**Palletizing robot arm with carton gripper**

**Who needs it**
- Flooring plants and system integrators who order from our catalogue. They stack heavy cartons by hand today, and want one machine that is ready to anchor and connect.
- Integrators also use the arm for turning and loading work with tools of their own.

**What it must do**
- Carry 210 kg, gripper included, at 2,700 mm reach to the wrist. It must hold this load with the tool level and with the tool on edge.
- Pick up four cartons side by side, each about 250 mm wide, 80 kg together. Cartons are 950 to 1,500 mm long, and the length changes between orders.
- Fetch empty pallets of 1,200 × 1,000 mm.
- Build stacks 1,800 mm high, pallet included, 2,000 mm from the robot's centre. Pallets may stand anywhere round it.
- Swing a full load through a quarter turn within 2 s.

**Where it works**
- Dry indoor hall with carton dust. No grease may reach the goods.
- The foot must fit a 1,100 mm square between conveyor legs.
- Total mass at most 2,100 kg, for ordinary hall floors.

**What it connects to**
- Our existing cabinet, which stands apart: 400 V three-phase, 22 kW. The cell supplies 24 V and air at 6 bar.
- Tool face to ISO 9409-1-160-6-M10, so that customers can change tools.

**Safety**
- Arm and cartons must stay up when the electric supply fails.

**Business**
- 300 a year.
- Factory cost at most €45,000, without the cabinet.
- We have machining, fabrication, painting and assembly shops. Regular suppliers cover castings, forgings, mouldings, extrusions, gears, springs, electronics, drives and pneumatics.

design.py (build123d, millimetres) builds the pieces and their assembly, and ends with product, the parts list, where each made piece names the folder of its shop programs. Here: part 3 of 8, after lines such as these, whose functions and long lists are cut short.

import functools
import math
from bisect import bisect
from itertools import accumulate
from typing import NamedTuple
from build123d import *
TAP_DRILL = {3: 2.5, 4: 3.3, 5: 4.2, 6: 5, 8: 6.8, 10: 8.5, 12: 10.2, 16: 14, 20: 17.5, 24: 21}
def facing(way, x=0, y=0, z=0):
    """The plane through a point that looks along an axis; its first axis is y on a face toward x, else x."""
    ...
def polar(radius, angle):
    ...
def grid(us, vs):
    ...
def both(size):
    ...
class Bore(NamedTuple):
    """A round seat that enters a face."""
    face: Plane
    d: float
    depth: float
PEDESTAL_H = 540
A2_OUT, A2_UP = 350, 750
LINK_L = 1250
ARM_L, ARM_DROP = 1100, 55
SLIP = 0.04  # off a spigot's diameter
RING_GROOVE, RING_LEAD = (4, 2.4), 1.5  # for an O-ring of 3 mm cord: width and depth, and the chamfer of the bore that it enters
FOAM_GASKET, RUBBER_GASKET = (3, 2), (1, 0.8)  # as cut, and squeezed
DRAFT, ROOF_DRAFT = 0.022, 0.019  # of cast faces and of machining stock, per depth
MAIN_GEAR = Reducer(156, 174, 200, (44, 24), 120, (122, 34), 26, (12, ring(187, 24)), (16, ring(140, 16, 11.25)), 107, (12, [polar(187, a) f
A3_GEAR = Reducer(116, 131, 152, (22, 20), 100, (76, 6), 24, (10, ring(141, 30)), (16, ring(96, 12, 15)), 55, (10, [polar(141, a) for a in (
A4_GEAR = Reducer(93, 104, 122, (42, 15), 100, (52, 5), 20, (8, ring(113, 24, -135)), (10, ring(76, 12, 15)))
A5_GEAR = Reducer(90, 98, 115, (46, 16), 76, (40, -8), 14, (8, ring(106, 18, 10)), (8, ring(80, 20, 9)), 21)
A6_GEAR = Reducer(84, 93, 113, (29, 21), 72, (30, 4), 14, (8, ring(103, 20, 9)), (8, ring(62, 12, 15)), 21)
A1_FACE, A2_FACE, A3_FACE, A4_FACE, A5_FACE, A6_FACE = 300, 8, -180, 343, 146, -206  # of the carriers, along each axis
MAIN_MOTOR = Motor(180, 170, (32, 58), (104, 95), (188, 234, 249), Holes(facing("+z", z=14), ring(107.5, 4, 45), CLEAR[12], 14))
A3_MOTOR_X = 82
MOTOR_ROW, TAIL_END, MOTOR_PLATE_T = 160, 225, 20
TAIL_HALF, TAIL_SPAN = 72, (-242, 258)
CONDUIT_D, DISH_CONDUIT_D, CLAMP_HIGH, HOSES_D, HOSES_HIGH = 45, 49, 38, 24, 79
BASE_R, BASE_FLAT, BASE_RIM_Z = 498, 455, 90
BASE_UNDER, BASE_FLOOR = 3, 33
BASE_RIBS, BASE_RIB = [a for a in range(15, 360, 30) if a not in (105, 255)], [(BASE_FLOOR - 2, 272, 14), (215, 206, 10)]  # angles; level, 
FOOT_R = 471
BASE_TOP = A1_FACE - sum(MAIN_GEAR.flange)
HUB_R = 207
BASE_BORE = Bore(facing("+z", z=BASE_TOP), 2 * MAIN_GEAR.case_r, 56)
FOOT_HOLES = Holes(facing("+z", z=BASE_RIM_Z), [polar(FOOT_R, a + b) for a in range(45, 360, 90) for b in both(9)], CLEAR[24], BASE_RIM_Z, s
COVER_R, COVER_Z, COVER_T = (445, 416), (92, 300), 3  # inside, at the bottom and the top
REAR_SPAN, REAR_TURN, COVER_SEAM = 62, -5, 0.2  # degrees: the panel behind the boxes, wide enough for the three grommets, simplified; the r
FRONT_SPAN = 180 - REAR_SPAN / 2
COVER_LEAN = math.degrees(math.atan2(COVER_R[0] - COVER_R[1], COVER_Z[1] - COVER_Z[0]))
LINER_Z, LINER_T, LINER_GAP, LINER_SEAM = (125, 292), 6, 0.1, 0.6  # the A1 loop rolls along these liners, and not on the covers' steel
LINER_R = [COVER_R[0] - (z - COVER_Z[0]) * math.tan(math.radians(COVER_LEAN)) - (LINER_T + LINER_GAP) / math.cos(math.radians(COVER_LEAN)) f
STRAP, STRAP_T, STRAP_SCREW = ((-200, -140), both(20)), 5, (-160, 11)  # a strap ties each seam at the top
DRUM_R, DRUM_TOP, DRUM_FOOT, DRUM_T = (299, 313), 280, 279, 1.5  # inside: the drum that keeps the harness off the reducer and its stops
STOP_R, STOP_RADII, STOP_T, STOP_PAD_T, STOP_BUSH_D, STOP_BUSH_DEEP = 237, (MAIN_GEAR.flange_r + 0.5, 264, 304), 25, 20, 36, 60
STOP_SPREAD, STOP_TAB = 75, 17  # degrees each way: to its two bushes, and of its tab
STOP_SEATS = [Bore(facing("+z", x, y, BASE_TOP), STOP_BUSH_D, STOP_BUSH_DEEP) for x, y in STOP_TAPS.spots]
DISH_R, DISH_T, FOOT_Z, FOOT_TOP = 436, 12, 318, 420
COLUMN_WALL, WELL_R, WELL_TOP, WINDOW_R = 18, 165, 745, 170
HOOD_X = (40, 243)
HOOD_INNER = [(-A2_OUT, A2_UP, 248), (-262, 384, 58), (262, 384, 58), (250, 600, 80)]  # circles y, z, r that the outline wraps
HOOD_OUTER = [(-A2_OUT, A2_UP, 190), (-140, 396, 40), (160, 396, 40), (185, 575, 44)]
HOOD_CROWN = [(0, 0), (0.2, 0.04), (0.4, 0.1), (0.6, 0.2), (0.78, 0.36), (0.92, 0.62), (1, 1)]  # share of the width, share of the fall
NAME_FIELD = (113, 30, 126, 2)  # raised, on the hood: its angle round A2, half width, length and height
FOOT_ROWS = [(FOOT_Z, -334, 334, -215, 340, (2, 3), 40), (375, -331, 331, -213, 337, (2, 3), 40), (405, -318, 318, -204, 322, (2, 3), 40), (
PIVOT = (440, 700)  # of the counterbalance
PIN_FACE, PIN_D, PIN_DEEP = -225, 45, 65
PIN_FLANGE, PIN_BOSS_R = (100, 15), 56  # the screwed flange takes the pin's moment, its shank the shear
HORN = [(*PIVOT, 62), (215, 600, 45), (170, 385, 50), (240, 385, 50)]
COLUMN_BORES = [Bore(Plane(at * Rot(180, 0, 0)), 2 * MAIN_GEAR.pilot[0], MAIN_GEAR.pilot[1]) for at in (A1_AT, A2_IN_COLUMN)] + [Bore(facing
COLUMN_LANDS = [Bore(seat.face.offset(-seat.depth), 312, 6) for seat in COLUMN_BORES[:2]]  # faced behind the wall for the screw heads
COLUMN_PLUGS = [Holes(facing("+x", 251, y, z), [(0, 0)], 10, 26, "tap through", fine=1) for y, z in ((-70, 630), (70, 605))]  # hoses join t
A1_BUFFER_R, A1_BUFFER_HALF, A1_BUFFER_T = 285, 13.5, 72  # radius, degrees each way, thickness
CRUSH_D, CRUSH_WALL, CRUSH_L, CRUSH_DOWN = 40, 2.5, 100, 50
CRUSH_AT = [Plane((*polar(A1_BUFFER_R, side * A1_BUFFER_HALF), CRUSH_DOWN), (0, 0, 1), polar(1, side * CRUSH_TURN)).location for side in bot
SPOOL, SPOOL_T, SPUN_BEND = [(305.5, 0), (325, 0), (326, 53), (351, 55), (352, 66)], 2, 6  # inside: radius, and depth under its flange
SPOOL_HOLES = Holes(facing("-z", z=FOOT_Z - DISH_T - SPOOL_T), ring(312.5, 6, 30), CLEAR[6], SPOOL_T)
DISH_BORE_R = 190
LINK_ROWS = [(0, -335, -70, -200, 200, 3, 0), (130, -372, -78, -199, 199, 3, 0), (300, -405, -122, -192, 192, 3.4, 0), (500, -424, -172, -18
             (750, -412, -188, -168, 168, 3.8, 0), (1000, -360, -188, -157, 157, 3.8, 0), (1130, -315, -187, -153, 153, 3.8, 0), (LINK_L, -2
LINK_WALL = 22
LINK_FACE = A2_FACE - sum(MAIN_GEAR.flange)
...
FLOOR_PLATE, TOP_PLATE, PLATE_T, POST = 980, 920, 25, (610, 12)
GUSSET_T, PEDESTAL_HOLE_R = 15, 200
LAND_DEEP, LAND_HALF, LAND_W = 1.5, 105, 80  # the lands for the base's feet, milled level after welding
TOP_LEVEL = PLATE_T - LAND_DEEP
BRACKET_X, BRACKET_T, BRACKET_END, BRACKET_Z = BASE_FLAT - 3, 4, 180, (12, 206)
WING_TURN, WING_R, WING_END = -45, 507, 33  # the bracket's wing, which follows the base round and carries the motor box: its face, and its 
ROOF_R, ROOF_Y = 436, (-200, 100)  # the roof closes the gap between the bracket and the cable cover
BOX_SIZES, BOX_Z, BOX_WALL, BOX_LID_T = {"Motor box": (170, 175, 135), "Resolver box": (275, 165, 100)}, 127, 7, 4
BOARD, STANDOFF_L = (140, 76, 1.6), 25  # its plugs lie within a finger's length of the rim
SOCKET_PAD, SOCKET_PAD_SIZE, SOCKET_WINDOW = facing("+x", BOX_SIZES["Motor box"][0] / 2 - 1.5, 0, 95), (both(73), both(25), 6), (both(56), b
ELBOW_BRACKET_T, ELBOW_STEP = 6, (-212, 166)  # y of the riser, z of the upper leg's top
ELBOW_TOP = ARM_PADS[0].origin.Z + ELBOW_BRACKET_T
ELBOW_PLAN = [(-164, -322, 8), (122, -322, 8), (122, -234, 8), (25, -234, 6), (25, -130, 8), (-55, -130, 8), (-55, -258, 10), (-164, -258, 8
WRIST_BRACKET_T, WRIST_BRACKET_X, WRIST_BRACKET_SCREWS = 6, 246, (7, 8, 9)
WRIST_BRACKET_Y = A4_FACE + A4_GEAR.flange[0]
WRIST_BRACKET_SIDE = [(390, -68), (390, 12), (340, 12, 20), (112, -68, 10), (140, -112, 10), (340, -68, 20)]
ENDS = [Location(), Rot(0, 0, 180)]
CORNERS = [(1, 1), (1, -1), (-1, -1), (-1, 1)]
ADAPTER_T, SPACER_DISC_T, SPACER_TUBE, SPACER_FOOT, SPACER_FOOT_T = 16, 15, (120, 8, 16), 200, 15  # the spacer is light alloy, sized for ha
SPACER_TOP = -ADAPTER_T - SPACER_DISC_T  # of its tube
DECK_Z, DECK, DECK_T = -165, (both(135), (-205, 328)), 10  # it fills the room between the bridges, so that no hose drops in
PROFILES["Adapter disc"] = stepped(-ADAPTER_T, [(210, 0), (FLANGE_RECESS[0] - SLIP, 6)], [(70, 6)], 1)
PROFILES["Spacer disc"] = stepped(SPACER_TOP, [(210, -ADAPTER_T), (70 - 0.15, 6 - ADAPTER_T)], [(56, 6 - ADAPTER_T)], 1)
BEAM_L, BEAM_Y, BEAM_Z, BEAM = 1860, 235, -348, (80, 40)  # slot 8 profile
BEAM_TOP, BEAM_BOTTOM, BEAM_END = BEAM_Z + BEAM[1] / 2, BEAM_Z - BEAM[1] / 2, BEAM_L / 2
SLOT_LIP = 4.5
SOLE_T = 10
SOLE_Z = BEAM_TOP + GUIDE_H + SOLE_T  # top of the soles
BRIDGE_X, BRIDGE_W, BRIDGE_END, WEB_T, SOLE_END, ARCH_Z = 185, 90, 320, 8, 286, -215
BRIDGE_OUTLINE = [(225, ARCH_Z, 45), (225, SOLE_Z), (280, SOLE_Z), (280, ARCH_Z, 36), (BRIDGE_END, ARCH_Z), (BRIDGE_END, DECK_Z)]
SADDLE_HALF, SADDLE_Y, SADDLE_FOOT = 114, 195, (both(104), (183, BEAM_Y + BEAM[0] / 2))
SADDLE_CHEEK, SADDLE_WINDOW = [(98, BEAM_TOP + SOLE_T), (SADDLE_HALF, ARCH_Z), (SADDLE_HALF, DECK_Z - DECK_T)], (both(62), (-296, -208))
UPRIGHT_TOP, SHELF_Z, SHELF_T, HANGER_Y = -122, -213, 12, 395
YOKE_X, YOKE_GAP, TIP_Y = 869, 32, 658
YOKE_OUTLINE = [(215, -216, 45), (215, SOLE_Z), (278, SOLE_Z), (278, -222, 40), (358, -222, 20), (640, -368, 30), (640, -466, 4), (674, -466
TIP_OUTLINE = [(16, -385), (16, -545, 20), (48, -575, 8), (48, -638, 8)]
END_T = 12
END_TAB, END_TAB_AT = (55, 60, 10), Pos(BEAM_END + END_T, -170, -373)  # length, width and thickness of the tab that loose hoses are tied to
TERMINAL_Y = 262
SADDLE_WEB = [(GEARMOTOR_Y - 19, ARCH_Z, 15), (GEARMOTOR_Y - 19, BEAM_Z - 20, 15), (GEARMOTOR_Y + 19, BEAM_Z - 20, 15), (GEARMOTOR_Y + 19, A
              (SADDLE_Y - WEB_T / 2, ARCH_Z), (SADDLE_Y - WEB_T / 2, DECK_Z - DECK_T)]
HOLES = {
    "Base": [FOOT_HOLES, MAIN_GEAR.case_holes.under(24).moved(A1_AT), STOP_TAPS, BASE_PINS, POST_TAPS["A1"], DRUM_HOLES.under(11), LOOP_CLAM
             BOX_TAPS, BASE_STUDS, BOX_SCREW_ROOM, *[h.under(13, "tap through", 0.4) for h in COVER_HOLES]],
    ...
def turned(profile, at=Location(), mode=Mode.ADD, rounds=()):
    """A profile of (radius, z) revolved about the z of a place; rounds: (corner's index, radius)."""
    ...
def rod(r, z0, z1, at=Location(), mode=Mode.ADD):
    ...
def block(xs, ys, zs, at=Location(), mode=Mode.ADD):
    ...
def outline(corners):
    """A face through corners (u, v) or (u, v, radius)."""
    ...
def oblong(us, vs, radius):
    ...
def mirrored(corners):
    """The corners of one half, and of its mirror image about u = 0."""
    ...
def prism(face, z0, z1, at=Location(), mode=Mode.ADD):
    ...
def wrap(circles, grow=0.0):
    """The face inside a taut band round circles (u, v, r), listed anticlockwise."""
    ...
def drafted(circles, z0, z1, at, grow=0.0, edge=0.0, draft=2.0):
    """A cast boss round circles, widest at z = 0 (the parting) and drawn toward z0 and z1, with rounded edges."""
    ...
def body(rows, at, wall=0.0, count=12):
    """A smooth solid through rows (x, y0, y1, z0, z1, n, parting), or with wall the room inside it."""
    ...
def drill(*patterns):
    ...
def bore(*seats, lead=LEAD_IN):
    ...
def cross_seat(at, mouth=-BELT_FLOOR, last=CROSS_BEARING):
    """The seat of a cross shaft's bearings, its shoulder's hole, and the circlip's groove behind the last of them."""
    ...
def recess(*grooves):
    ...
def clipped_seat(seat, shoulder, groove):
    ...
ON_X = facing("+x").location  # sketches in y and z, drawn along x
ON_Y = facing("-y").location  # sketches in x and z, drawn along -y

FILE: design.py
# ---- Castings: a skin, the room that its core leaves, and the machined features. stock is the foundry's allowance

@functools.cache
def base_skin(stock=0):
    def square(*levels):
        return Solid.make_loft([Pos(0, 0, z) * oblong(both(half), both(half), 20).outer_wire() for z, half in levels], ruled=True)

    rim, seat = COVER_R[0] - 0.4, BASE_RIM_Z - FOOT_HOLES.sink[1]
    with BuildPart() as base:
        turned([(0, BASE_UNDER), (BASE_R, BASE_UNDER), (BASE_R - 2, 56), (450, BASE_RIM_Z), (rim + 0.3, BASE_RIM_Z), (rim - 4.2, 122), (432, 122), (425, BASE_FLOOR), (HUB_R + 5, BASE_FLOOR),
                (HUB_R, BASE_TOP + stock), (171, BASE_TOP + stock), (166, BASE_FLOOR), (0, BASE_FLOOR)], rounds=[(2, 12), (6, 4), (7, 32), (8, 14), (11, 12)])
        add(square((BASE_UNDER, BASE_FLAT + 2), (250, BASE_FLAT - 4)), mode=Mode.INTERSECT)
        for spot in FOOT_HOLES.spots:
            turned([(0, -stock), (23 - 0.05 * stock, -stock), (25.6, 52), (0, 62)], Pos(spot))
            turned([(0, seat + 3), (19, seat + 3), (22, BASE_RIM_Z + 1), (0, BASE_RIM_Z + 1)], Pos(spot), Mode.SUBTRACT)
        for angle in both(STOP_SPREAD):
            add(drafted([(STOP_R, 0, 41), (HUB_R + 7, 0, 41)], 0, BASE_TOP + stock - 20, Rot(0, 0, 180 + angle) * Pos(0, 0, 20), draft=1.3))
        rib = Solid.make_loft([Pos(0, 0, z) * oblong((180, reach), both(half), 8).outer_wire() for z, reach, half in BASE_RIB], ruled=True)
        add([Rot(0, 0, angle) * rib for angle in BASE_RIBS])
        turned([(0, -228), (19, -228), (14, stock), (0, stock)], POST_TAPS["A1"].heads(Location())[0])
    return base.part


def base_rooms():
    """The rim's corners are hollow from below."""
    with BuildPart() as room:
        add(Solid.make_loft([Rot(0, 0, 45) * Pos(0, 0, z) * sector(radii, angle).outer_wire() for z, radii, angle in ((-20, (428, 478), 41.5), (BASE_UNDER, (426, 480), 42), (46, (442, 476), 41.5), (54, (448, 458), 41))], ruled=True))
        for spot in FOOT_HOLES.spots[:2]:
            turned([(0, 0), (24, 0), (26.6, 52), (0, 63)], Pos(spot), Mode.SUBTRACT)
    return [Rot(0, 0, angle) * room.part for angle in range(0, 360, 90)]


def make_base():
    with BuildPart() as base:
        add(base_skin())
        add(base_rooms(), mode=Mode.SUBTRACT)
        block((BASE_FLAT - 3, BASE_R), both(260), (0, 100), mode=Mode.SUBTRACT)
        bore(BASE_BORE, *STOP_SEATS)
        drill(*HOLES["Base"])
    return base.part


def hood(wall):
    x0, x1 = HOOD_X[0] + wall, HOOD_X[1] - wall
    levels = [(x0 + (x1 - x0) * along, [tuple(p + (q - p) * fall for p, q in zip(a, b)) for a, b in zip(HOOD_INNER, HOOD_OUTER)]) for along, fall in HOOD_CROWN]
    return ON_X * Solid.make_loft([Pos(0, 0, x) * wrap(circles, -wall).outer_wire() for x, circles in levels])


UPRIGHT = Plane((0, 0, 0), (0, 0, 1), (1, 0, 0))
ON_A2 = facing("+x", 0, -A2_OUT, A2_UP).location
COLUMN_PARTING = facing("+x", HOOD_X[0]).location


@functools.cache
def column_skin(stock=0):
    with BuildPart() as column:
        add(body(FOOT_ROWS, UPRIGHT, count=7))
        prism(outline([(-260, FOOT_TOP - 12), (HOOD_X[0], FOOT_TOP - 2), (360, FOOT_TOP - 13), (360, 450), (-260, 450)]), -400, 400, facing("-y").location, Mode.SUBTRACT)
        add(hood(0))
        angle, half, length, high = NAME_FIELD
        with BuildPart():
            add(drafted([(235 + 25 * u, (half - 4) * v, 4) for u, v in CORNERS[::-1]], 0, length, Pos(HOOD_X[0], 0, 0) * ON_A2 * Rot(0, 0, angle), draft=1.5))
            add(hood(-high), mode=Mode.INTERSECT)
        add(drafted(HORN, -245, 70, COLUMN_PARTING, edge=14, draft=1.5))
        turned([(0, A2_FACE - stock), (199, A2_FACE - stock), (202, 50), (0, 50)], ON_A2)
        turned([(0, PIN_FACE - stock), (PIN_BOSS_R - 5, PIN_FACE - stock), (PIN_BOSS_R - 3, -185), (0, -185)], facing("+x", 0, *PIVOT).location)
        add(drafted([(y, z, 26) for y, z in ((-25, 459), (145, 459), (145, 531), (-25, 531))], 0, 24, facing("+x", 230).location, edge=3, draft=5))
        for plug in COLUMN_PLUGS:
            turned([(0, -26), (22, -26), (19, 0), (0, 0)], plug.face.location, rounds=[(2, 4)])
        turned([(0, A1_FACE - stock), (182, A1_FACE - stock), (186, FOOT_Z + 4), (0, FOOT_Z + 4)])
    return column.part

@functools.cache
def column_room():
    floor = MAIN_GEAR.pilot[1] + 2
    with BuildPart() as room:
        add(body([(FOOT_Z + 20, *FOOT_ROWS[0][1:]), FOOT_ROWS[1], (FOOT_TOP - 26, *FOOT_ROWS[2][1:])], UPRIGHT, COLUMN_WALL, 5))
        add(drafted(HORN, -229, 54, COLUMN_PARTING, -COLUMN_WALL, 8, 1.5))
        rod(WELL_R + COLUMN_WALL, FOOT_Z, 800, mode=Mode.SUBTRACT)
        rod(50, PIN_FACE, PIN_FACE + PIN_DEEP + 14, facing("+x", 0, *PIVOT).location, Mode.SUBTRACT)
        rod(PIN_D / 2 - 3, PIN_FACE + 8, PIN_FACE + PIN_DEEP + 20, facing("+x", 0, *PIVOT).location)
        add(hood(COLUMN_WALL))
        seat = MAIN_GEAR.pilot[0] - 3
        turned([(0, 250), (seat, 250), (seat, A1_FACE + floor), (WELL_R, A1_FACE + floor), (WELL_R, WELL_TOP), (0, WELL_TOP)], rounds=[(3, 6), (4, 25)])
        turned([(0, -50), (seat, -50), (seat, A2_FACE + floor), (160, A2_FACE + floor), (166, 64), (WINDOW_R - 10, 150), (WINDOW_R, 200), (WINDOW_R, 237), (WINDOW_R + 8, 245), (0, 245)], ON_A2)
    return room.part


def make_column():
    with BuildPart() as column:
        add(column_skin())
        add(column_room(), mode=Mode.SUBTRACT)
        bore(*COLUMN_BORES)
        recess(*COLUMN_LANDS)
        drill(*HOLES["Column"])
    return column.part


LENGTHWISE = Plane((0, 0, 0), (0, -1, 0), (0, 0, 1))
ON_A3 = facing("+x", 0, -LINK_L).location


def roofed(face, z, stock, at):
    """Stock on a face that stands across the parting: a low roof with its ridge along the first axis, which draws."""
    if stock:
        half = max(face.bounding_box().max.Y, -face.bounding_box().min.Y) + 1
        ridge = z + stock + math.copysign(ROOF_DRAFT * half, stock)
        with BuildPart(mode=Mode.PRIVATE) as roof:
            prism(face, z - stock, ridge + stock)
            prism(outline([(-half, z - stock), (half, z - stock), (half, z + stock), (0, ridge), (-half, z + stock)]), -1500, 1500, ON_X, Mode.INTERSECT)
        add(at * roof.part)


def drawn_cut(z, half, at):
    """Takes away what lies beyond a face that stands across the parting, and leaves it drawn both ways."""
    prism(outline([(-half, z - DRAFT * half), (0, z), (half, z - DRAFT * half), (half, z + 150), (-half, z + 150)]), -500, 500, at * ON_X, Mode.SUBTRACT)


@functools.cache
def link_skin(stock=0):
    with BuildPart() as link:
        add(body(LINK_ROWS, LENGTHWISE, count=14))
        turned([(0, LINK_FACE), (HUB_R, LINK_FACE), (HUB_R, -265), (LID_R + 4, HUB_END), (0, HUB_END)], ON_X, rounds=[(2, 150)])
        turned([(0, A3_FACE), (ELBOW_R, A3_FACE), (ELBOW_R, ELBOW_END + 18), (LID_R + 4, ELBOW_END), (0, ELBOW_END)], ON_A3, rounds=[(2, 30)])
        for x, at, side in ((HUB_END, ON_X, -1), (ELBOW_END, ON_A3, 1)):  # the lids' bosses stand in steps of the back
            step = outline([(x + 1, -side * 250), (x + 1, side * (LID_R + 9), 4), (x - 90, side * (LID_R + 14)), (x - 90, -side * 250)]).outer_wire()
            add(Solid.make_loft([Pos(DRAFT * abs(z), at.position.Y + side * DRAFT * abs(z), z) * step for z in (-250, 0, 250)], ruled=True), mode=Mode.SUBTRACT)
            rod(LID_R + 2, x, x + 12, at)
            roofed(disc(LID_R + 1.9), x, -stock, at)
        add(Solid.make_loft([ON_X * Pos(0, 0, -460) * wrap(SCOOP, 8).outer_wire(), Pos(SCOOP_X, 0, 150) * Rot(0, 2, 0) * Pos(0, 0, -150) * ON_X * wrap(SCOOP).outer_wire()], ruled=True), mode=Mode.SUBTRACT)
        with BuildPart():  # boss of the counterbalance's pin
            prism(wrap([(*LINK_PIN, PIN_BOSS_R), (0, 70, 80)]), PIN_FACE - 10, -100, ON_X)
            drawn_cut(7 - PIN_FACE, 250, ALONG_A5)
            drawn_cut(-108, 250, ON_X)
        add(drafted([(x, LOCK_LUG[1], 18) for x in LOCK_LUG[0]], 0, 70, Pos(0, 0, LOCK_LUG[2]), edge=6, draft=4))
        for pad, *_ in ELBOW_TAPS:
            with BuildPart():
                add(drafted([(ELBOW_PAD_X[u > 0], -v * ELBOW_PAD_HALF * pad.z_dir.Z, 9) for u, v in CORNERS[::-1]], 0, -170, Pos(0, pad.origin.Y, -10), draft=1.5))
                split(bisect_by=pad, keep=Keep.BOTTOM)
        for x, y, half in LINK_PADS:
            pad = outline([(y - half, 0), (y - half + 3, -52, 8), (y + half - 3, -52, 8), (y + half, 0), (y + half - 3, 52, 8), (y - half + 3, 52, 8)])
            prism(pad, x, x + 40, ON_X)
            roofed(pad, x, -stock, ON_X)
        buffer_pad = wrap([(110, -92, 20), (174, -90, 20), (196, 0, 20), (174, 90, 20), (110, 92, 20)])
        prism(buffer_pad, A3_FACE - 25, A3_FACE, ON_A3)
        gauge_lug = wrap([(A3_GAUGE.Y + LINK_L, A3_GAUGE.Z, 19), (A3_GAUGE.Y + LINK_L, A3_GAUGE.Z + 50, 24)])
        with BuildPart():
            prism(gauge_lug, A3_GAUGE.X - 10, A3_FACE, ON_A3)
            drawn_cut(6 - A3_GAUGE.X, 250, Pos(0, -LINK_L) * ALONG_A5)
        roofed(buffer_pad.fuse(disc(ELBOW_R - 0.1), gauge_lug).clean().face(), A3_FACE, stock, ON_A3)
        roofed(disc(HUB_R - 0.1), LINK_FACE, stock, ON_X)
    return link.part


@functools.cache
def link_room():
    with BuildPart() as room:
        add(body(LINK_ROWS[:-2] + [(1070, -336, -188, -155, 155, 3.8, 0)], LENGTHWISE, LINK_WALL))
        seat = MAIN_GEAR.case_r - 3
        turned([(0, -40), (seat, -40), (seat, -100), (HUB_R - LINK_WALL, -114), (HUB_R - LINK_WALL, -258), (128, HUB_END + 24), (112, HUB_END + 24), (112, HUB_END - 20), (0, HUB_END - 20)], ON_X, rounds=[(4, 120)])
        prism(wrap(SCOOP, LINK_WALL + 4), -460, SCOOP_X + LINK_WALL, ON_X, Mode.SUBTRACT)
        rod(PIN_BOSS_R + 2, -240, -138, facing("+x", 0, *LINK_PIN).location, Mode.SUBTRACT)
        rod(PIN_D / 2 - 3, PIN_FACE + 6, -130, facing("+x", 0, *LINK_PIN).location)
        prism(oblong((70, 200), both(112), 20).cut(disc(140)).face(), ELBOW_END + 24, A3_FACE - 32, ON_A3)
        prism(wrap([(-990, 0, 38), (-740, 0, 38)]), -450, -300, ON_X)  # the harness comes out here
        prism(disc(*CORE_HOLE), -230, -160, ON_X)
    return room.part


def elbow_room():
    seat = A3_GEAR.pilot[0] - 3
    with BuildPart() as room:
        turned([(0, A3_FACE + 20), (seat, A3_FACE + 20), (seat, A3_FACE - 36), (117, A3_FACE - 36), (119, ELBOW_END - 20), (0, ELBOW_END - 20)], ON_A3, rounds=[(3, 5)])
    return room.part


def make_link_arm():
    with BuildPart() as link:
        add(link_skin())
        add([link_room(), elbow_room()], mode=Mode.SUBTRACT)
        for x, y, half in LINK_PADS:
            block((x - 30, x), (y - half - 4, y + half + 4), both(170), mode=Mode.SUBTRACT)
        bore(*LINK_BORES)
        recess(LINK_LAND, PIN_LAND, GAUGE_LANDS["A3"])
        drill(*HOLES["Link arm"])
    return link.part


BACKWARD = Plane((0, 0, 0), (0, 1, 0), (1, 0, 0))


@functools.cache
def arm_skin(stock=0):
    front, back, lean = ARM_FRONT - stock, TAIL_END + stock, stock * 1.3
    with BuildPart() as arm:
        add(body(ARM_ROWS, BACKWARD))
        add(drafted(TAIL, -TAIL_HALF, TAIL_HALF, ON_X, edge=20))
        turned([(0, ARM_FACE - stock), (154, ARM_FACE - stock), (158, 0), (110, 38), (0, 38)], ON_X)
        turned([(0, 40), (123, 40), (121, 100), (0, 100)], ON_X)
        turned([(0, A3_MOTOR_X + 3), (126, A3_MOTOR_X + 3), (132, 160), (0, 160)], ON_X, Mode.SUBTRACT)
        for pad in ARM_PADS:
            land, at = outline(mirrored([(30, -44, 8), (32, 0), (30, 44, 8)])), pad.location * Rot(0, 0, 90)
            prism(land, -45, 0, at)
            roofed(land, 0, stock, at)
        for plug in ARM_PLUGS:
            turned([(0, -30), (18, -30), (14, 0), (0, 0)], plug.face.location, rounds=[(2, 3)])
        prism(outline([(-170, front), (0, front - lean), (170, front), (170, back), (0, back + lean), (-170, back)]), -400, 300, mode=Mode.INTERSECT)
    return arm.part


@functools.cache
def arm_room():
    with BuildPart() as room:
        add(body([(ARM_FRONT + 32, *ARM_ROWS[0][1:])] + ARM_ROWS[1:-1], BACKWARD, ARM_WALL))
        add(drafted(TAIL, ARM_WALL - TAIL_HALF, TAIL_HALF - ARM_WALL, ON_X, -ARM_WALL, 12))
        block(both(100), (TAIL_END - 24, 400), (-400, 300), mode=Mode.SUBTRACT)
        rod(146, A3_MOTOR_X - 31, 170, ON_X, Mode.SUBTRACT)
        rod(160, -170, ARM_FACE + 34, ON_X, Mode.SUBTRACT)
        for across, start in FEED_RIBS:
            block(across, (start, TAIL_END), FEED_RIB_Z, mode=Mode.SUBTRACT)
        rod(A3_GEAR.case_r - 3, -160, -30, ON_X)
        rod(MAIN_MOTOR.spigot / 2 - 3, 0, 100, ON_X)
        rod(83, ARM_FRONT - 20, ARM_FRONT + 50, facing("+y", z=-ARM_DROP).location)
        prism(oblong(both(38), both(205), 30), TAIL_END - 40, TAIL_END + 20, facing("+y", z=-ARM_DROP).location)
    return room.part


def make_arm():
    with BuildPart() as arm:
        add(arm_skin())
        add(arm_room(), mode=Mode.SUBTRACT)
        recess(ARM_MOTOR_LAND, HAND_HOLE)
        bore(*ARM_BORES, *SIGHT_BORES)
        drill(*HOLES["Arm"])
    return arm.part


def fork_body(rows, wall=0, count=12):
    return body([(y, -x1, -x0, *rest) for y, x0, x1, *rest in rows], Plane((0, 0, 0), (0, 1, 0), (0, 0, 1)), wall, count)


@functools.cache
def fork_skin(stock=0):
    (far, far_r), (near, near_r), deep = THROAT

    def gap(z):
        """The throat; its far flank flares to let the head swing back."""
        x0, x1 = far + far_r - max(abs(z) - 60, 0), near - near_r - 6
        return Pos(0, abs(z) / 8, z) * wrap([(x0, -200, far_r), (x1, -200, near_r), (x1, deep - near_r, near_r), (x0, deep - far_r, far_r)], abs(z) / 40).outer_wire()

    with BuildPart() as fork:
        add(fork_body(FORK_ROWS))
        turned([(0, 290), (90, 290), (101, 322), (101, A4_FACE), (0, A4_FACE)], ALONG_A4, rounds=[(2, 30)])
        prism(wrap(BELT_CASE), BELT_FACE - 12, -70, ON_X)
        cheek = [Pos(0, 0, x) * wrap([(0, 0, CHEEK_R - 2 - less), (y, 0, 62 - less)]).outer_wire() for x, y, less in ((120, 170, 0), (164, 125, 0), (178, 80, 9))]
        add(ON_X * Solid.make_loft(cheek, ruled=True))
        add(Solid.make_loft([gap(z) for z in (-120, -60, 0, 60, 120)], ruled=True), mode=Mode.SUBTRACT)
        turned([(0, near - 4), (CHEEK_R, near - 4), (CHEEK_R, CHEEK_END - 9), (CHEEK_R - 9, CHEEK_END), (0, CHEEK_END)], ON_X, rounds=[(2, 14)])
        with BuildPart():
            rod(FAR_R, BELT_FACE - 12, FAR_IN + 2, ON_X)
            drawn_cut(FAR_IN, 100, ON_X)
        with BuildPart():
            prism(wrap([(0, 0, 27), (0, -38, 24)]), BOSS_FACE - 3, 215, ALONG_A4)
            drawn_cut(1 - BOSS_FACE, 100, ON_Y)
        with BuildPart():
            rod(20, TIP_CAP - 3, TIP_BEARING, ALONG_A4)
            drawn_cut(0.5 - TIP_CAP, 100, ON_Y)
        gauge_lug = wrap([(0, -A4_GAUGE.Z, 14), (0, 70, 24)])
        with BuildPart():
            prism(gauge_lug, A4_GAUGE.Y - 10, A4_FACE, ALONG_A4)
            drawn_cut(5 - A4_GAUGE.Y, 150, ON_Y)
        xs, ys, level = RATING_FIELD
        add(drafted([(xs[u > 0], ys[v > 0], 5) for u, v in CORNERS[::-1]], 0, -10, Pos(0, 0, level + 10), edge=1, draft=5), mode=Mode.SUBTRACT)
        if stock:
            drawn_cut(stock + 2 - BELT_FACE, 120, ALONG_A5)
        else:
            block((-200, BELT_FACE), (-100, 400), both(120), mode=Mode.SUBTRACT)
        roofed(disc(CHEEK_R - 9.1), CHEEK_END, stock, ON_X)
        roofed(disc(CHEEK_R - 0.1), near - 4, -stock / 6, ON_X)
        roofed(disc(100.9).fuse(gauge_lug).clean().face(), A4_FACE, stock, ALONG_A4)
    return fork.part


def fork_rooms(stock=0):
    with BuildPart() as belts:
        prism(wrap(BELT_ROOM, -stock), BELT_FACE - 20, BELT_FLOOR - stock, ON_X)
        rod(ROLLER_BOSS_R + stock, -30, stock, ROLLER_BOSS, Mode.SUBTRACT)
        rod(TRUNNION_D / 2 - 3, BELT_FACE, FAR_IN + 20, ON_X)
    with BuildPart() as gears:
        add(fork_body([(216, -127, 154, -89, 89, 4.6, 0), FORK_ROWS[3], (312, -110, 107, -93, 93, 2.4, 0)], 22, 5))
        prism(outline(mirrored([(100, 150), (100, 62), (48, 62), (34, 48)])), 200, 330, ALONG_A4 * Rot(0, 0, 90), Mode.SUBTRACT)
        rod(A4_GEAR.pilot[0] - 3, GEAR_FLOOR + 3, A4_FACE + 20, ALONG_A4)
    with BuildPart() as pilot:
        rod(A5_GEAR.pilot[0] - 3, A5_FACE - 30, CHEEK_END + 25, ON_X)
    return [belts.part, gears.part, pilot.part]


def make_fork():
    with BuildPart() as fork:
        add(fork_skin())
        add(fork_rooms(), mode=Mode.SUBTRACT)
        prism(oblong((A5_FACE - 30, A5_FACE), (-150, 120), 10), -130, 130, mode=Mode.SUBTRACT)
        block(both(30), (A4_GAUGE.Y - 20, A4_GAUGE.Y), (-140, A4_GAUGE.Z + GAUGE_SEAT), mode=Mode.SUBTRACT)
        recess(GEAR_LAND, TIP_RELIEF, TIP_GROOVE, GAUGE_LANDS["A5"])
        bore(*FORK_BORES.values())
        for at in CROSS.values():
            clipped_seat(*cross_seat(at))
        drill(*HOLES["Fork"])
    return fork.part


@functools.cache
def head_skin(stock=0):
    with BuildPart() as head:
        turned([(0, -60), (70, -60), (78, -108), (100, -124), (112, -140), (112, HEAD_BOTTOM), (0, HEAD_BOTTOM)], rounds=[(2, 20), (4, 10)])
        add(drafted([(0, -126, 27), (0, -108, 27)], 0, 111, facing("-y").location, edge=4, draft=1.5))  # oil plug pad
        add(drafted([(15 * u, 94 + 10 * v, 6) for u, v in CORNERS[::-1]], -20, 20, ON_Y, edge=3, draft=3))  # pad on the crown
        turned([(0, HEAD_FAR), (FAR_R - 1, HEAD_FAR), (106, 15), (108, HEAD_SIDE - 26), (114, HEAD_SIDE - 22), (114, HEAD_SIDE), (0, HEAD_SIDE)], ON_X, rounds=[(2, 120)])
        relief = oblong((-200, HEAD_FAR + 1), (-FAR_R - 5, 200), 4).outer_wire()  # for the fork's far arm
        add(Solid.make_loft([Pos(DRAFT * abs(y), y, -DRAFT * abs(y)) * ON_Y * relief for y in (-130, 0, 130)], ruled=True), mode=Mode.SUBTRACT)
        rod(72, HEAD_FAR, 0, ON_X)
        rod(10, -30, 0, GAUGE_TAPS["A6"].face.location)
        for radius, level, side, at in ((72, HEAD_FAR, -1, ON_X), (114, HEAD_SIDE, 1, ON_X), (10, 0, 1, GAUGE_TAPS["A6"].face.location)):
            roofed(disc(radius - 0.1), level, side * stock, at * Rot(0, 0, 90))
        roofed(disc(111.9), -HEAD_BOTTOM, stock, ALONG_A6)
    return head.part


def head_room():
    with BuildPart() as room:
        turned([(0, -20), (72, -20), (86, 20), (86, HEAD_SIDE - 19), (0, HEAD_SIDE - 19)], ON_X, rounds=[(1, 10), (2, 40)])
        block((-30, 54), both(100), (-100, -51), mode=Mode.SUBTRACT)
        rod(50, HEAD_FAR - 20, 0, ON_X)
        rod(A5_GEAR.case_r - 3, HEAD_SIDE - 13, HEAD_SIDE + 20, ON_X)
        rod(86, 60, HEAD_SIDE, ON_X)
        seat = A6_GEAR.case_r - 3
        turned([(0, 40), (14, 40), (14, NECK_FACE + 3), (48, NECK_FACE + 3), (62, 135), (seat, 135), (seat, 180), (0, 180)], ALONG_A6, rounds=[(3, 10)])
    return room.part


def make_head():
    with BuildPart() as head:
        add(head_skin())
        add(head_room(), mode=Mode.SUBTRACT)
        recess(A5_FLANGE_ROOM, NECK_LAND)
        bore(HEAD_BORES["A5"], HEAD_BORES["A6"], lead=RING_LEAD)
        bore(HEAD_BORES["bearing"], HEAD_BORES["shoulder"])
        clipped_seat(*cross_seat(ALONG_A6, NECK_FACE, NECK_BEARING))
        drill(*HOLES["Head"])
    return head.part


# ---- Turned pieces and gears

def key_face(name):
    d, length = KEYS[name]
    wide = KEY_SECTIONS[d][0]
    return slot(((wide - length) / 2, 0), ((length - wide) / 2, 0), wide)


def key_at(name, z):
    """The floor of a keyway, on the +x side of a shaft along z."""
    d = KEYS[name][0]
    return Plane((d / 2 - KEY_SECTIONS[d][2], 0, z), (0, 0, 1), (1, 0, 0)).location


def keyed_bore(d, z0, z1):
    wide, _, _, deep = KEY_SECTIONS[round(d)]
    rod(d / 2, z0, z1, mode=Mode.SUBTRACT)
    block((0, d / 2 + deep), both(wide / 2), (z0, z1), mode=Mode.SUBTRACT)


def lathe_piece(name, at=Location()):
    """A piece's turned profile, with its keyways and holes."""
    with BuildPart() as piece:
        turned(PROFILES[name], at)
        for key, z in KEYWAYS.get(name, []):
            prism(key_face(key), 0, 6, key_at(key, z), Mode.SUBTRACT)
        drill(*HOLES.get(name, []))
    return piece.part

def spur_face(teeth):
    """Involute teeth, 20 degrees, one of them on +x."""
    pitch = SPUR_MODULE * teeth / 2
    base, root, tip = pitch * math.cos(math.radians(20)), pitch - 1.25 * SPUR_MODULE, pitch + SPUR_MODULE + 0.2

    def half(r):
        roll = [math.acos(min(base / radius, 1)) for radius in (pitch, r)]
        return math.degrees((math.pi * SPUR_MODULE / 2 - BACKLASH) / (2 * pitch) + math.tan(roll[0]) - roll[0] - math.tan(roll[1]) + roll[1])

    radii = [root + (tip - root) * f for f in (0, 0.2, 0.4, 0.6, 0.8, 1)]
    edges = []
    for middle in [360 * k / teeth for k in range(teeth)]:
        rising, falling = ([Vector(polar(r, middle + side * half(r))) for r in radii] for side in both(1))
        edges += [Edge.make_spline(rising), Edge.make_line(rising[-1], falling[-1]), Edge.make_spline(falling[::-1]), Edge.make_line(falling[0], polar(root, middle + 360 / teeth - half(root)))]
    return Face(Wire(edges))


def pinion(axis):
    with BuildPart() as gear:
        add(grooved(f"{axis} pinion", [PINION_GROOVE]))
        prism(spur_face(PINION_TEETH), ROOT_FRONT, FRONT_JOINT, mode=Mode.INTERSECT)
    return gear.part


def wheel(axis, d):
    with BuildPart() as gear:
        add(lathe_piece(f"{axis} wheel"))
        prism(spur_face(WHEEL_TEETH), -1, SPUR_W + 1, mode=Mode.INTERSECT)
        keyed_bore(d, 0, SPUR_W)
    return gear.part


def coupling(name):
    profile = PROFILES[name]
    with BuildPart() as sleeve:
        turned(profile)
        keyed_bore(2 * min(r for r, _ in profile), min(z for _, z in profile), max(z for _, z in profile))
        drill(*HOLES[name])
    return sleeve.part


def make_a4_pinion():
    return pinion("A4")


def make_a5_pinion():
    return pinion("A5")


def make_a4_wheel():
    return wheel("A4", 2 * A4_GEAR.input_r)


def make_a5_wheel():
    return wheel("A5", A5_WHEEL_BORE)


def make_front_coupling():
    return coupling("Front coupling")


def make_rear_coupling():
    return coupling("Rear coupling")


def make_tool_flange():
    return lathe_piece("Tool flange")


def make_short_cross_shaft():
    return lathe_piece("Short cross shaft")


def make_long_cross_shaft():
    return lathe_piece("Long cross shaft")


def make_a6_sleeve():
    return lathe_piece("A6 sleeve")


def make_a5_through_shaft():
    return lathe_piece("A5 through shaft")


def make_a6_core_shaft():
    return lathe_piece("A6 core shaft")


def make_a5_tube_shaft():
    return lathe_piece("A5 tube shaft")


def make_plug_in_shaft():
    return lathe_piece("Plug-in shaft")


def make_cardan_shaft():
    return lathe_piece("Cardan shaft")


def make_bevel_spacer():
    return lathe_piece("Bevel spacer")


def make_wheel_spacer():
    return lathe_piece("Wheel spacer")


def make_stop_bush():
    return lathe_piece("Stop bush")


def make_sight_cover():
    return lathe_piece("Sight cover")


def make_pivot_pin():
    return lathe_piece("Pivot pin")


def make_pin_washer():
    return lathe_piece("Pin washer")


def make_balance_barrel():
    return lathe_piece("Balance barrel")


def make_adapter_disc():
    return lathe_piece("Adapter disc")


def make_spacer_disc():
    return lathe_piece("Spacer disc")


def make_cheek_cap():
    return lathe_piece("Cheek cap", ON_X)


def make_trunnion():
    with BuildPart() as trunnion:
        add(lathe_piece("Trunnion", ALONG_A5))
        recess(SLEEVE_GROOVE)
    return trunnion.part


def root_pockets():
    return [drafted(ROOT_POCKET, 0, -ROOT_POCKET_DEEP - 4, ALONG_A4 * Pos(0, 0, ROOT_BACK + 4) * end, edge=6) for end in ENDS]


def pinion_rooms(mode):
    for at in PINION_AT.values():
        turned(PINION_ROOM, at, mode, rounds=[(2, 4)])


def make_wrist_root():
    with BuildPart() as root:
        add(lathe_piece("Wrist root", ALONG_A4))
        add(root_pockets(), mode=Mode.SUBTRACT)
        pinion_rooms(Mode.SUBTRACT)
        recess(ROOT_CENTRE)
        for face in ROOT_FUNNELS:
            bore(Bore(face, ROOT_CENTRE.d, 2 * ROOT_FUNNEL), lead=ROOT_FUNNEL)
        for seat, seal_seat, groove in ROOT_SEATS:
            bore(seat, seal_seat)
            recess(groove)
        bore(*PINION_SEATS)
    return root.part


def grooved(name, grooves):
    with BuildPart() as piece:
        add(lathe_piece(name))
        for d, z0, z1 in grooves:
            turned([(d / 2, z0), (d, z0), (d, z1), (d / 2, z1)], mode=Mode.SUBTRACT)
    return piece.part


def make_notch_post():
    return grooved("Notch post", [POST_RELIEF])


def make_piston():
    return grooved("Piston", PISTON_GROOVES)


def make_piston_rod():
    return grooved("Piston rod", [*ROD_RELIEFS, ROD_GROOVE])


# ---- Milled pieces

def make_belt_cover():
    with BuildPart() as cover:
        prism(wrap(BELT_CASE), BELT_FACE - BELT_COVER_T, BELT_FACE, ON_X)
        fillet(cover.faces().sort_by(Axis.X)[0].edges(), 10)
        prism(wrap(BELT_ROOM), -COVER_BEARING, BELT_FACE, ON_X, Mode.SUBTRACT)
        for seat, relief in COVER_SEATS:
            bore(seat)
            recess(relief)
        bore(*ROLLER_WINDOWS)
        drill(*HOLES["Belt cover"])
    return cover.part


def make_buffer_block():
    with BuildPart() as buffer:
        prism(sector(STOP_RADII[1:], 2 * A1_BUFFER_HALF + 4), 0, A1_BUFFER_T)
        for at in CRUSH_AT:
            block(both(A1_BUFFER_T), both(CRUSH_D), (0, CRUSH_L), at, Mode.SUBTRACT)
        drill(*HOLES["Buffer block"])
    return buffer.part


def eye_face(half, end):
    """An eye round the origin with a shank to v = end."""
    way = math.copysign(1, end)
    return wrap([(0, 0, EYE_R), (way * (half - 2), end - 2 * way, 2), (way * (2 - half), end - 2 * way, 2)])


def make_rod_eye():
    with BuildPart() as eye:
        prism(eye_face(EYE_SHANK, ROD_Z[1]), *both(EYE_W / 2), ON_X)
        bore(*EYE_SEATS)
        drill(*HOLES["Rod eye"])
    return eye.part


def make_rear_eye():
    with BuildPart() as eye:
        prism(eye_face(EYE_R - 4, REAR_BLOCK[1]), *both(BLOCK_HALF), ON_X)
        for side in both(1):
            block((side * EYE_W / 2, side * 50), both(60), (-60, REAR_BLOCK[0]), mode=Mode.SUBTRACT)
        bore(*EYE_SEATS, REAR_SEAT)
        drill(*HOLES["Rear eye"])
    return eye.part


def make_cylinder_head():
    with BuildPart() as head:
        prism(wrap(HEAD_OUTLINE), *HEAD_BLOCK)
        block(both(50), both(GALLERY_OUT), HEAD_BLOCK, mode=Mode.INTERSECT)
        bore(*HEAD_SEATS, SEAL_SEAT)
        recess(GUIDE_GROOVE)
        prism(disc(BARREL_RING + 2).cut(disc(BARREL_RING - 2)).face(), BARREL_Z[1], BARREL_Z[1] + 2.4, mode=Mode.SUBTRACT)
        drill(*HOLES["Cylinder head"])
    return head.part


def gland_face():
    return oblong(both(BLOCK_HALF), both(BLOCK_HALF), 10)


def make_seal_gland():
    with BuildPart() as gland:
        prism(gland_face(), 0, GLAND_T)
        rod((SEAL_SEAT.d - SLIP) / 2, -GLAND_SPIGOT, 0)
        bore(GLAND_BORE)
        drill(*HOLES["Seal gland"])
    return gland.part


def box_skin(name, stock=0):
    """A cast box, drawn from its rim."""
    w, h, deep = BOX_SIZES[name]
    return drafted([(a * (w / 2 - 12), b * (h / 2 - 12), 12) for a, b in CORNERS[::-1]], -deep - 2 * stock, 0, Pos(0, 0, deep + stock), draft=1.1)


def box_mouth(name):
    """The opening between a box's walls and corner posts."""
    x, y = (size / 2 - 7.5 for size in BOX_SIZES[name][:2])
    return outline(mirrored([(x - 18, -y, 6), (x - 18, 19 - y, 10), (x, 19 - y, 6), (x, y - 19, 6), (x - 18, y - 19, 10), (x - 18, y, 6)]))


def box_room(name, stock=0):
    deep = BOX_SIZES[name][2] + stock
    with BuildPart() as room:
        extrude(Pos(0, 0, deep) * box_mouth(name), amount=deep - BOX_WALL, dir=(0, 0, -1), taper=1.2)
        fillet(room.faces().sort_by(Axis.Z)[0].edges(), 2.5)
    return room.part


def cast_box(name):
    with BuildPart() as box:
        add(box_skin(name))
        add(box_room(name), mode=Mode.SUBTRACT)
        drill(*HOLES[name])
    return box.part


def make_motor_box():
    with BuildPart() as box:
        add(cast_box("Motor box"))
        prism(oblong(*SOCKET_PAD_SIZE), 0, 3, SOCKET_PAD.location, Mode.SUBTRACT)
        prism(oblong(*SOCKET_WINDOW), -10, 0, SOCKET_PAD.location, Mode.SUBTRACT)
    return box.part


def make_resolver_box():
    return cast_box("Resolver box")


# ---- Plates and bent sheet

def plate(name, face, z0, z1, at=Location(), windows=()):
    """A flat piece with its windows and holes."""
    with BuildPart() as piece:
        prism(face, z0, z1, at)
        for window in windows:
            prism(window, z0, z1, at, Mode.SUBTRACT)
        drill(*HOLES.get(name, []))
    return piece.part


def disc(radius, u=0, v=0):
    return Pos(u, v) * Face(Wire.make_circle(radius))


def slot(a, b, width):
    return wrap([(*a, width / 2), (*b, width / 2)])


def angle_face(corner, ends, t):
    """The section of sheet bent square with an inside radius of 1.5 t: the outer corner, and where its legs end in u and in v."""
    (u, v), (u1, v1) = corner, ends
    du, dv = math.copysign(t, u1 - u), math.copysign(t, v1 - v)
    return outline([(u, v, 2.5 * t), (u1, v), (u1, v + dv), (u + du, v + dv, 1.5 * t), (u + du, v1), (u, v1)])


def make_floor_plate():
    return plate("Floor plate", oblong(both(FLOOR_PLATE / 2), both(FLOOR_PLATE / 2), 30), 0, PLATE_T, windows=[disc(PEDESTAL_HOLE_R)])


def top_blank():
    return plate("Blank", oblong(both(TOP_PLATE / 2), both(TOP_PLATE / 2), 260), 0, PLATE_T, windows=[disc(PEDESTAL_HOLE_R)])


def make_top_plate():
    with BuildPart() as top:
        add(top_blank())
        for angle in range(45, 360, 90):
            prism(slot(*grid([FOOT_R], both(LAND_HALF)), LAND_W), TOP_LEVEL, PLATE_T, Rot(0, 0, angle), Mode.SUBTRACT)
        drill(*HOLES["Top plate"])
    return top.part


def make_pedestal_tube():
    return plate("Pedestal tube", disc(POST[0] / 2), PLATE_T, PEDESTAL_H - TOP_LEVEL, windows=[disc(POST[0] / 2 - POST[1])])


def make_gusset():
    r, z0, z1 = POST[0] / 2, PLATE_T, PEDESTAL_H - TOP_LEVEL
    return plate("Gusset", outline([(r + 20, z0), (600, z0), (600, z0 + 30), (500, z1), (r + 20, z1), (r, z1 - 20), (r, z0 + 20)]), *both(GUSSET_T / 2), ON_Y)


def cover_panel(name, span, radii=COVER_R, levels=COVER_Z, thick=COVER_T, seam=COVER_SEAM):
    inside = [Vector(r, 0, z) for r, z in zip(radii, levels)]
    out, up = polar(thick, COVER_LEAN)
    with BuildPart() as cover:
        wall = Face(Wire.make_polygon(inside + [corner + (out, 0, up) for corner in inside[::-1]]))
        revolve(Rot(0, 0, (seam - span) / 2) * wall, Axis.Z, span - seam)
        drill(*HOLES.get(name, []))
    return cover.part


def make_glide_liner():
    return cover_panel("Glide liner", FRONT_SPAN, LINER_R, LINER_Z, LINER_T, LINER_SEAM)


def make_front_cable_cover():
    return cover_panel("Front cable cover", FRONT_SPAN)


def make_rear_cable_cover():
    return cover_panel("Rear cable cover", REAR_SPAN)


def make_seam_strap():
    return plate("Seam strap", oblong(*STRAP, 5), 0, STRAP_T)


def make_cable_drum():
    (r0, r1), z0, t = DRUM_R, BASE_FLOOR, DRUM_T
    with BuildPart() as drum:
        turned([(DRUM_FOOT, z0 + t), (r0, z0 + t), (r1, DRUM_TOP), (r1 + t, DRUM_TOP), (r0 + t - 0.08, z0), (DRUM_FOOT, z0)], rounds=[(1, SPUN_BEND), (4, SPUN_BEND + t)])
        drill(*HOLES["Cable drum"])
    return drum.part


def make_cable_spool():
    with BuildPart() as spool:
        with BuildSketch(Plane(SPOOL_HOLES.face.location * Plane.XZ.location)):
            with BuildLine():
                FilletPolyline(*SPOOL, radius=SPUN_BEND)
                offset(amount=SPOOL_T, side=Side.RIGHT)
            make_face()
        revolve(axis=Axis.Z)
        drill(*HOLES["Cable spool"])
    return spool.part


def make_cable_dish():
    return plate("Cable dish", disc(DISH_R), FOOT_Z - DISH_T, FOOT_Z, windows=[disc(DISH_BORE_R), slot((-345, -20), (-345, 130), 96)])


def make_trailing_stop():
    with BuildSketch() as stop:
        Circle(STOP_R - 5)
        add(sector(STOP_RADII[::2], 2 * STOP_TAB))
        SlotArc(Edge.make_three_point_arc(*(polar(STOP_R, a) for a in (STOP_TAB, 180, -STOP_TAB))), STOP_BUSH_D + 0.6, mode=Mode.SUBTRACT)
    return plate("Trailing stop", stop.sketch.face(), 0, STOP_T, windows=[disc(STOP_RADII[0])])


def make_stop_pad():
    return plate("Stop pad", sector(STOP_RADII[1:], 2 * STOP_TAB), STOP_T, STOP_T + STOP_PAD_T)


def make_crush_tube():
    return plate("Crush tube", disc(CRUSH_D / 2), 0, CRUSH_L, windows=[disc(CRUSH_D / 2 - CRUSH_WALL)])


def dog_blank(name, radii, finger, middle, thick):
    angles = [math.degrees(math.atan2(v, u)) % 360 for u, v in HOLES[name][0].spots]
    with BuildPart() as dog:
        prism(sector(radii[:2], max(angles) - min(angles) + 10), 0, thick, Rot(0, 0, middle))
        prism(sector((radii[0] + 5, radii[2]), 2 * finger), 0, thick, Rot(0, 0, middle))
    return dog.part


def stop_dog(name, *sizes):
    with BuildPart() as dog:
        add(dog_blank(name, *sizes))
        drill(*HOLES[name])
    return dog.part


def sector(radii, angle):
    inner, outer = ([polar(r, a * angle / 2) for a in (-1, 0, 1)] for r in radii)
    return Face(Wire([Edge.make_three_point_arc(*outer), Edge.make_line(outer[2], inner[2]), Edge.make_three_point_arc(*inner[::-1]), Edge.make_line(inner[0], outer[0])]))


def make_a2_stop_dog():
    return stop_dog("A2 stop dog", *A2_DOG)


def make_a3_stop_dog():
    return stop_dog("A3 stop dog", *A3_DOG)


def make_clamp_ring():
    return plate("Clamp ring", disc(CLAMP_RING[1]), 0, CLAMP_RING[2], windows=[disc(CLAMP_RING[0])])


def make_hub_lid():
    """Its slot passes over the conduit."""
    return plate("Hub lid", disc(LID_R), 0, LID_T, windows=[disc(32), slot((0, 0), (0, -LID_R), CONDUIT_D + 1), outline(mirrored([(LID_R, -LID_R), (LID_R, -HUB_LID_FLAT)]))])


def make_elbow_lid():
    return plate("Elbow lid", disc(LID_R), 0, LID_T)


def motor_plate_face():
    return oblong(both(TAIL_HALF), TAIL_SPAN, 20)


def make_motor_plate():
    with BuildPart() as piece:
        add(plate("Motor plate", motor_plate_face(), TAIL_END, TAIL_END + MOTOR_PLATE_T, facing("+y", z=-ARM_DROP).location))
        bore(*MOTOR_SEATS)
    return piece.part


def box_face(name):
    return oblong(*[both(size / 2) for size in BOX_SIZES[name][:2]], 12)


def make_motor_box_lid():
    return plate("Motor box lid", box_face("Motor box"), 0, BOX_LID_T)


def make_resolver_box_lid():
    return plate("Resolver box lid", box_face("Resolver box"), 0, BOX_LID_T)


def gasket(name, size, face, at=Location(), windows=()):
    """Its thickness as cut, about the gap from z = 0 that it is squeezed to."""
    thick, gap = size
    return plate(name, face, (gap - thick) / 2, (gap + thick) / 2, at, windows)


def make_motor_box_gasket():
    return gasket("Motor box gasket", FOAM_GASKET, box_face("Motor box"), windows=[box_mouth("Motor box")])


def make_resolver_box_gasket():
    return gasket("Resolver box gasket", FOAM_GASKET, box_face("Resolver box"), windows=[box_mouth("Resolver box")])


def make_belt_cover_gasket():
    return gasket("Belt cover gasket", RUBBER_GASKET, wrap(BELT_CASE), facing("-x", BELT_FACE).location, [wrap(BELT_ROOM)])


def make_resolver_board():
    return plate("Resolver board", oblong(both(BOARD[0] / 2), both(BOARD[1] / 2), 3), 0, BOARD[2])


def make_box_bracket():
    def side(x, r, bend):
        cos, sin = polar(1, WING_TURN)
        return [(x, BRACKET_END), (x, (r - x * cos) / sin, bend), (r * cos - WING_END * sin, r * sin + WING_END * cos)]

    t = BRACKET_T
    return plate("Box bracket", outline(side(BRACKET_X, WING_R - t, 1.5 * t) + side(BRACKET_X + t, WING_R, 2.5 * t)[::-1]), *BRACKET_Z)


def make_box_roof():
    return plate("Box roof", oblong((ROOF_R - 42, BRACKET_X + BRACKET_T - 1), ROOF_Y, 2), BRACKET_Z[1], BRACKET_Z[1] + BRACKET_T, windows=[disc(ROOF_R)])


def make_elbow_bracket():
    (y, top), t = ELBOW_STEP, ELBOW_BRACKET_T
    side = [(-322, ELBOW_TOP - t), (y + t, ELBOW_TOP - t, 2.5 * t), (y + t, top - t, 1.5 * t), (-130, top - t), (-130, top), (y, top, 2.5 * t), (y, ELBOW_TOP, 1.5 * t), (-322, ELBOW_TOP)]
    with BuildPart() as bracket:
        prism(outline(side), -170, 130, ON_X)
        prism(outline(ELBOW_PLAN), 0, 200, mode=Mode.INTERSECT)
        drill(*HOLES["Elbow bracket"])
    return bracket.part


def make_wrist_bracket():
    with BuildPart() as bracket:
        prism(angle_face((WRIST_BRACKET_X, WRIST_BRACKET_Y), (80, 110), WRIST_BRACKET_T), -130, 30)
        prism(outline(WRIST_BRACKET_SIDE), 70, 260, ON_X, Mode.INTERSECT)
        rod(A4_GEAR.case_r + 0.5, 300, 400, ALONG_A4, Mode.SUBTRACT)
        drill(*HOLES["Wrist bracket"])
    return bracket.part


# ---- Gripper

def make_spacer_tube():
    side, wall, radius = SPACER_TUBE
    return plate("Spacer tube", oblong(both(side / 2), both(side / 2), radius), DECK_Z + SPACER_FOOT_T, SPACER_TOP, windows=[oblong(both(side / 2 - wall), both(side / 2 - wall), radius - wall)])


def make_spacer_foot():
    return plate("Spacer foot", oblong(both(SPACER_FOOT / 2), both(SPACER_FOOT / 2), 20), DECK_Z, DECK_Z + SPACER_FOOT_T)


def make_deck():
    return plate("Deck", oblong(*DECK, 8), DECK_Z - DECK_T, DECK_Z, windows=[oblong(both(62), (TERMINAL_Y - 36, TERMINAL_Y + 36), 10)])


def make_saddle_cheek():
    return plate("Saddle cheek", outline(mirrored(SADDLE_CHEEK)), *both(WEB_T / 2), ON_Y, [oblong(*SADDLE_WINDOW, 36)])


def make_saddle_web():
    return plate("Saddle web", outline(mirrored(SADDLE_WEB)), *both(WEB_T / 2), ON_X)


def make_saddle_foot():
    return plate("Saddle foot", oblong(*SADDLE_FOOT, 6), BEAM_TOP, BEAM_TOP + SOLE_T)

def make_bridge_web():
    return plate("Bridge web", outline(mirrored(BRIDGE_OUTLINE)), *both(WEB_T / 2), ON_X)


def make_bridge_sole():
    return plate("Bridge sole", oblong(both(BRIDGE_W / 2 + 4), both(SOLE_END), 6), SOLE_Z - SOLE_T, SOLE_Z)


def post(width, top):
    return plate("Post", outline(mirrored([(width / 2, SOLE_Z), (width / 2, top)])), *both(WEB_T / 2), ON_Y)


def make_bridge_post():
    return post(BRIDGE_W, BRIDGE_OUTLINE[0][1])


def make_yoke_post():
    return post(YOKE_GAP + 2 * WEB_T, YOKE_OUTLINE[0][1])


def make_upright():
    return plate("Upright", oblong(both(BRIDGE_W / 2 + 2), (SOLE_Z - SOLE_T, UPRIGHT_TOP), 8), -BRIDGE_END - WEB_T, -BRIDGE_END, ON_Y)


def make_shelf():
    return plate("Shelf", outline(mirrored([(42, BRIDGE_END + WEB_T), (42, HANGER_Y + 40, 30)])), SHELF_Z - SHELF_T, SHELF_Z)


def beam_section():
    """Corners of the 80 x 40 profile with its six slots, and of its middle void."""
    groove = [(-4.1, 0), (-4.1, SLOT_LIP), (-10, SLOT_LIP), (-10, 7), (-4.7, 12.3), (4.7, 12.3), (10, 7), (10, SLOT_LIP), (4.1, SLOT_LIP), (4.1, 0)]
    w, h = BEAM[0] / 2, BEAM[1] / 2
    half = [(2 - w, -h), *[(middle + a, b - h) for middle in both(20) for a, b in groove], (w - 2, -h), (w, 2 - h), *[(w - b, a) for a, b in groove], (w, h - 2)]
    void = [(6.5, -17), (6.5, -11.5), (13, -4.5), (13, 4.5), (6.5, 11.5), (6.5, 17)]
    return half + [(-u, -v) for u, v in half], mirrored(void)


def make_beam():
    outside, void = beam_section()
    return plate("Beam", outline(outside), *both(BEAM_END), ON_X, [outline(void), *[disc(TAP_DRILL[8] / 2, u) for u in both(20)]])


def make_end_plate():
    edge = BEAM_Y + BEAM[0] / 2
    corners = [(-edge, -398, 4), (-175, -398, 4), (-160, -386, 8), (160, -386, 8), (175, -398, 4), (edge, -398, 4), (edge, -316, 4), (103, -316, 4), (103, -292, 6), (37, -292, 6), (37, -316, 4), (-edge, -316, 4)]
    return plate("End plate", outline(corners), BEAM_END, BEAM_END + END_T, ON_X)


def make_end_tab():
    length, width, thick = END_TAB
    return plate("End tab", outline([(0, -width / 2), (length, -width / 2, 15), (length, width / 2, 15), (0, width / 2)]), -thick, 0)


def make_yoke_plate():
    return plate("Yoke plate", outline(mirrored(YOKE_OUTLINE)), *both(WEB_T / 2), ON_X)


def make_yoke_strip():
    return plate("Yoke strip", outline(mirrored([(YOKE_GAP / 2, 10), (YOKE_GAP / 2, 312)])), -5, 0)


def make_yoke_sole():
    return plate("Yoke sole", oblong((800, 900), both(SOLE_END), 6), SOLE_Z - SOLE_T, SOLE_Z)


def make_hook_tip():
    return plate("Hook tip", outline(mirrored(TIP_OUTLINE)), *both(5), ON_Y)
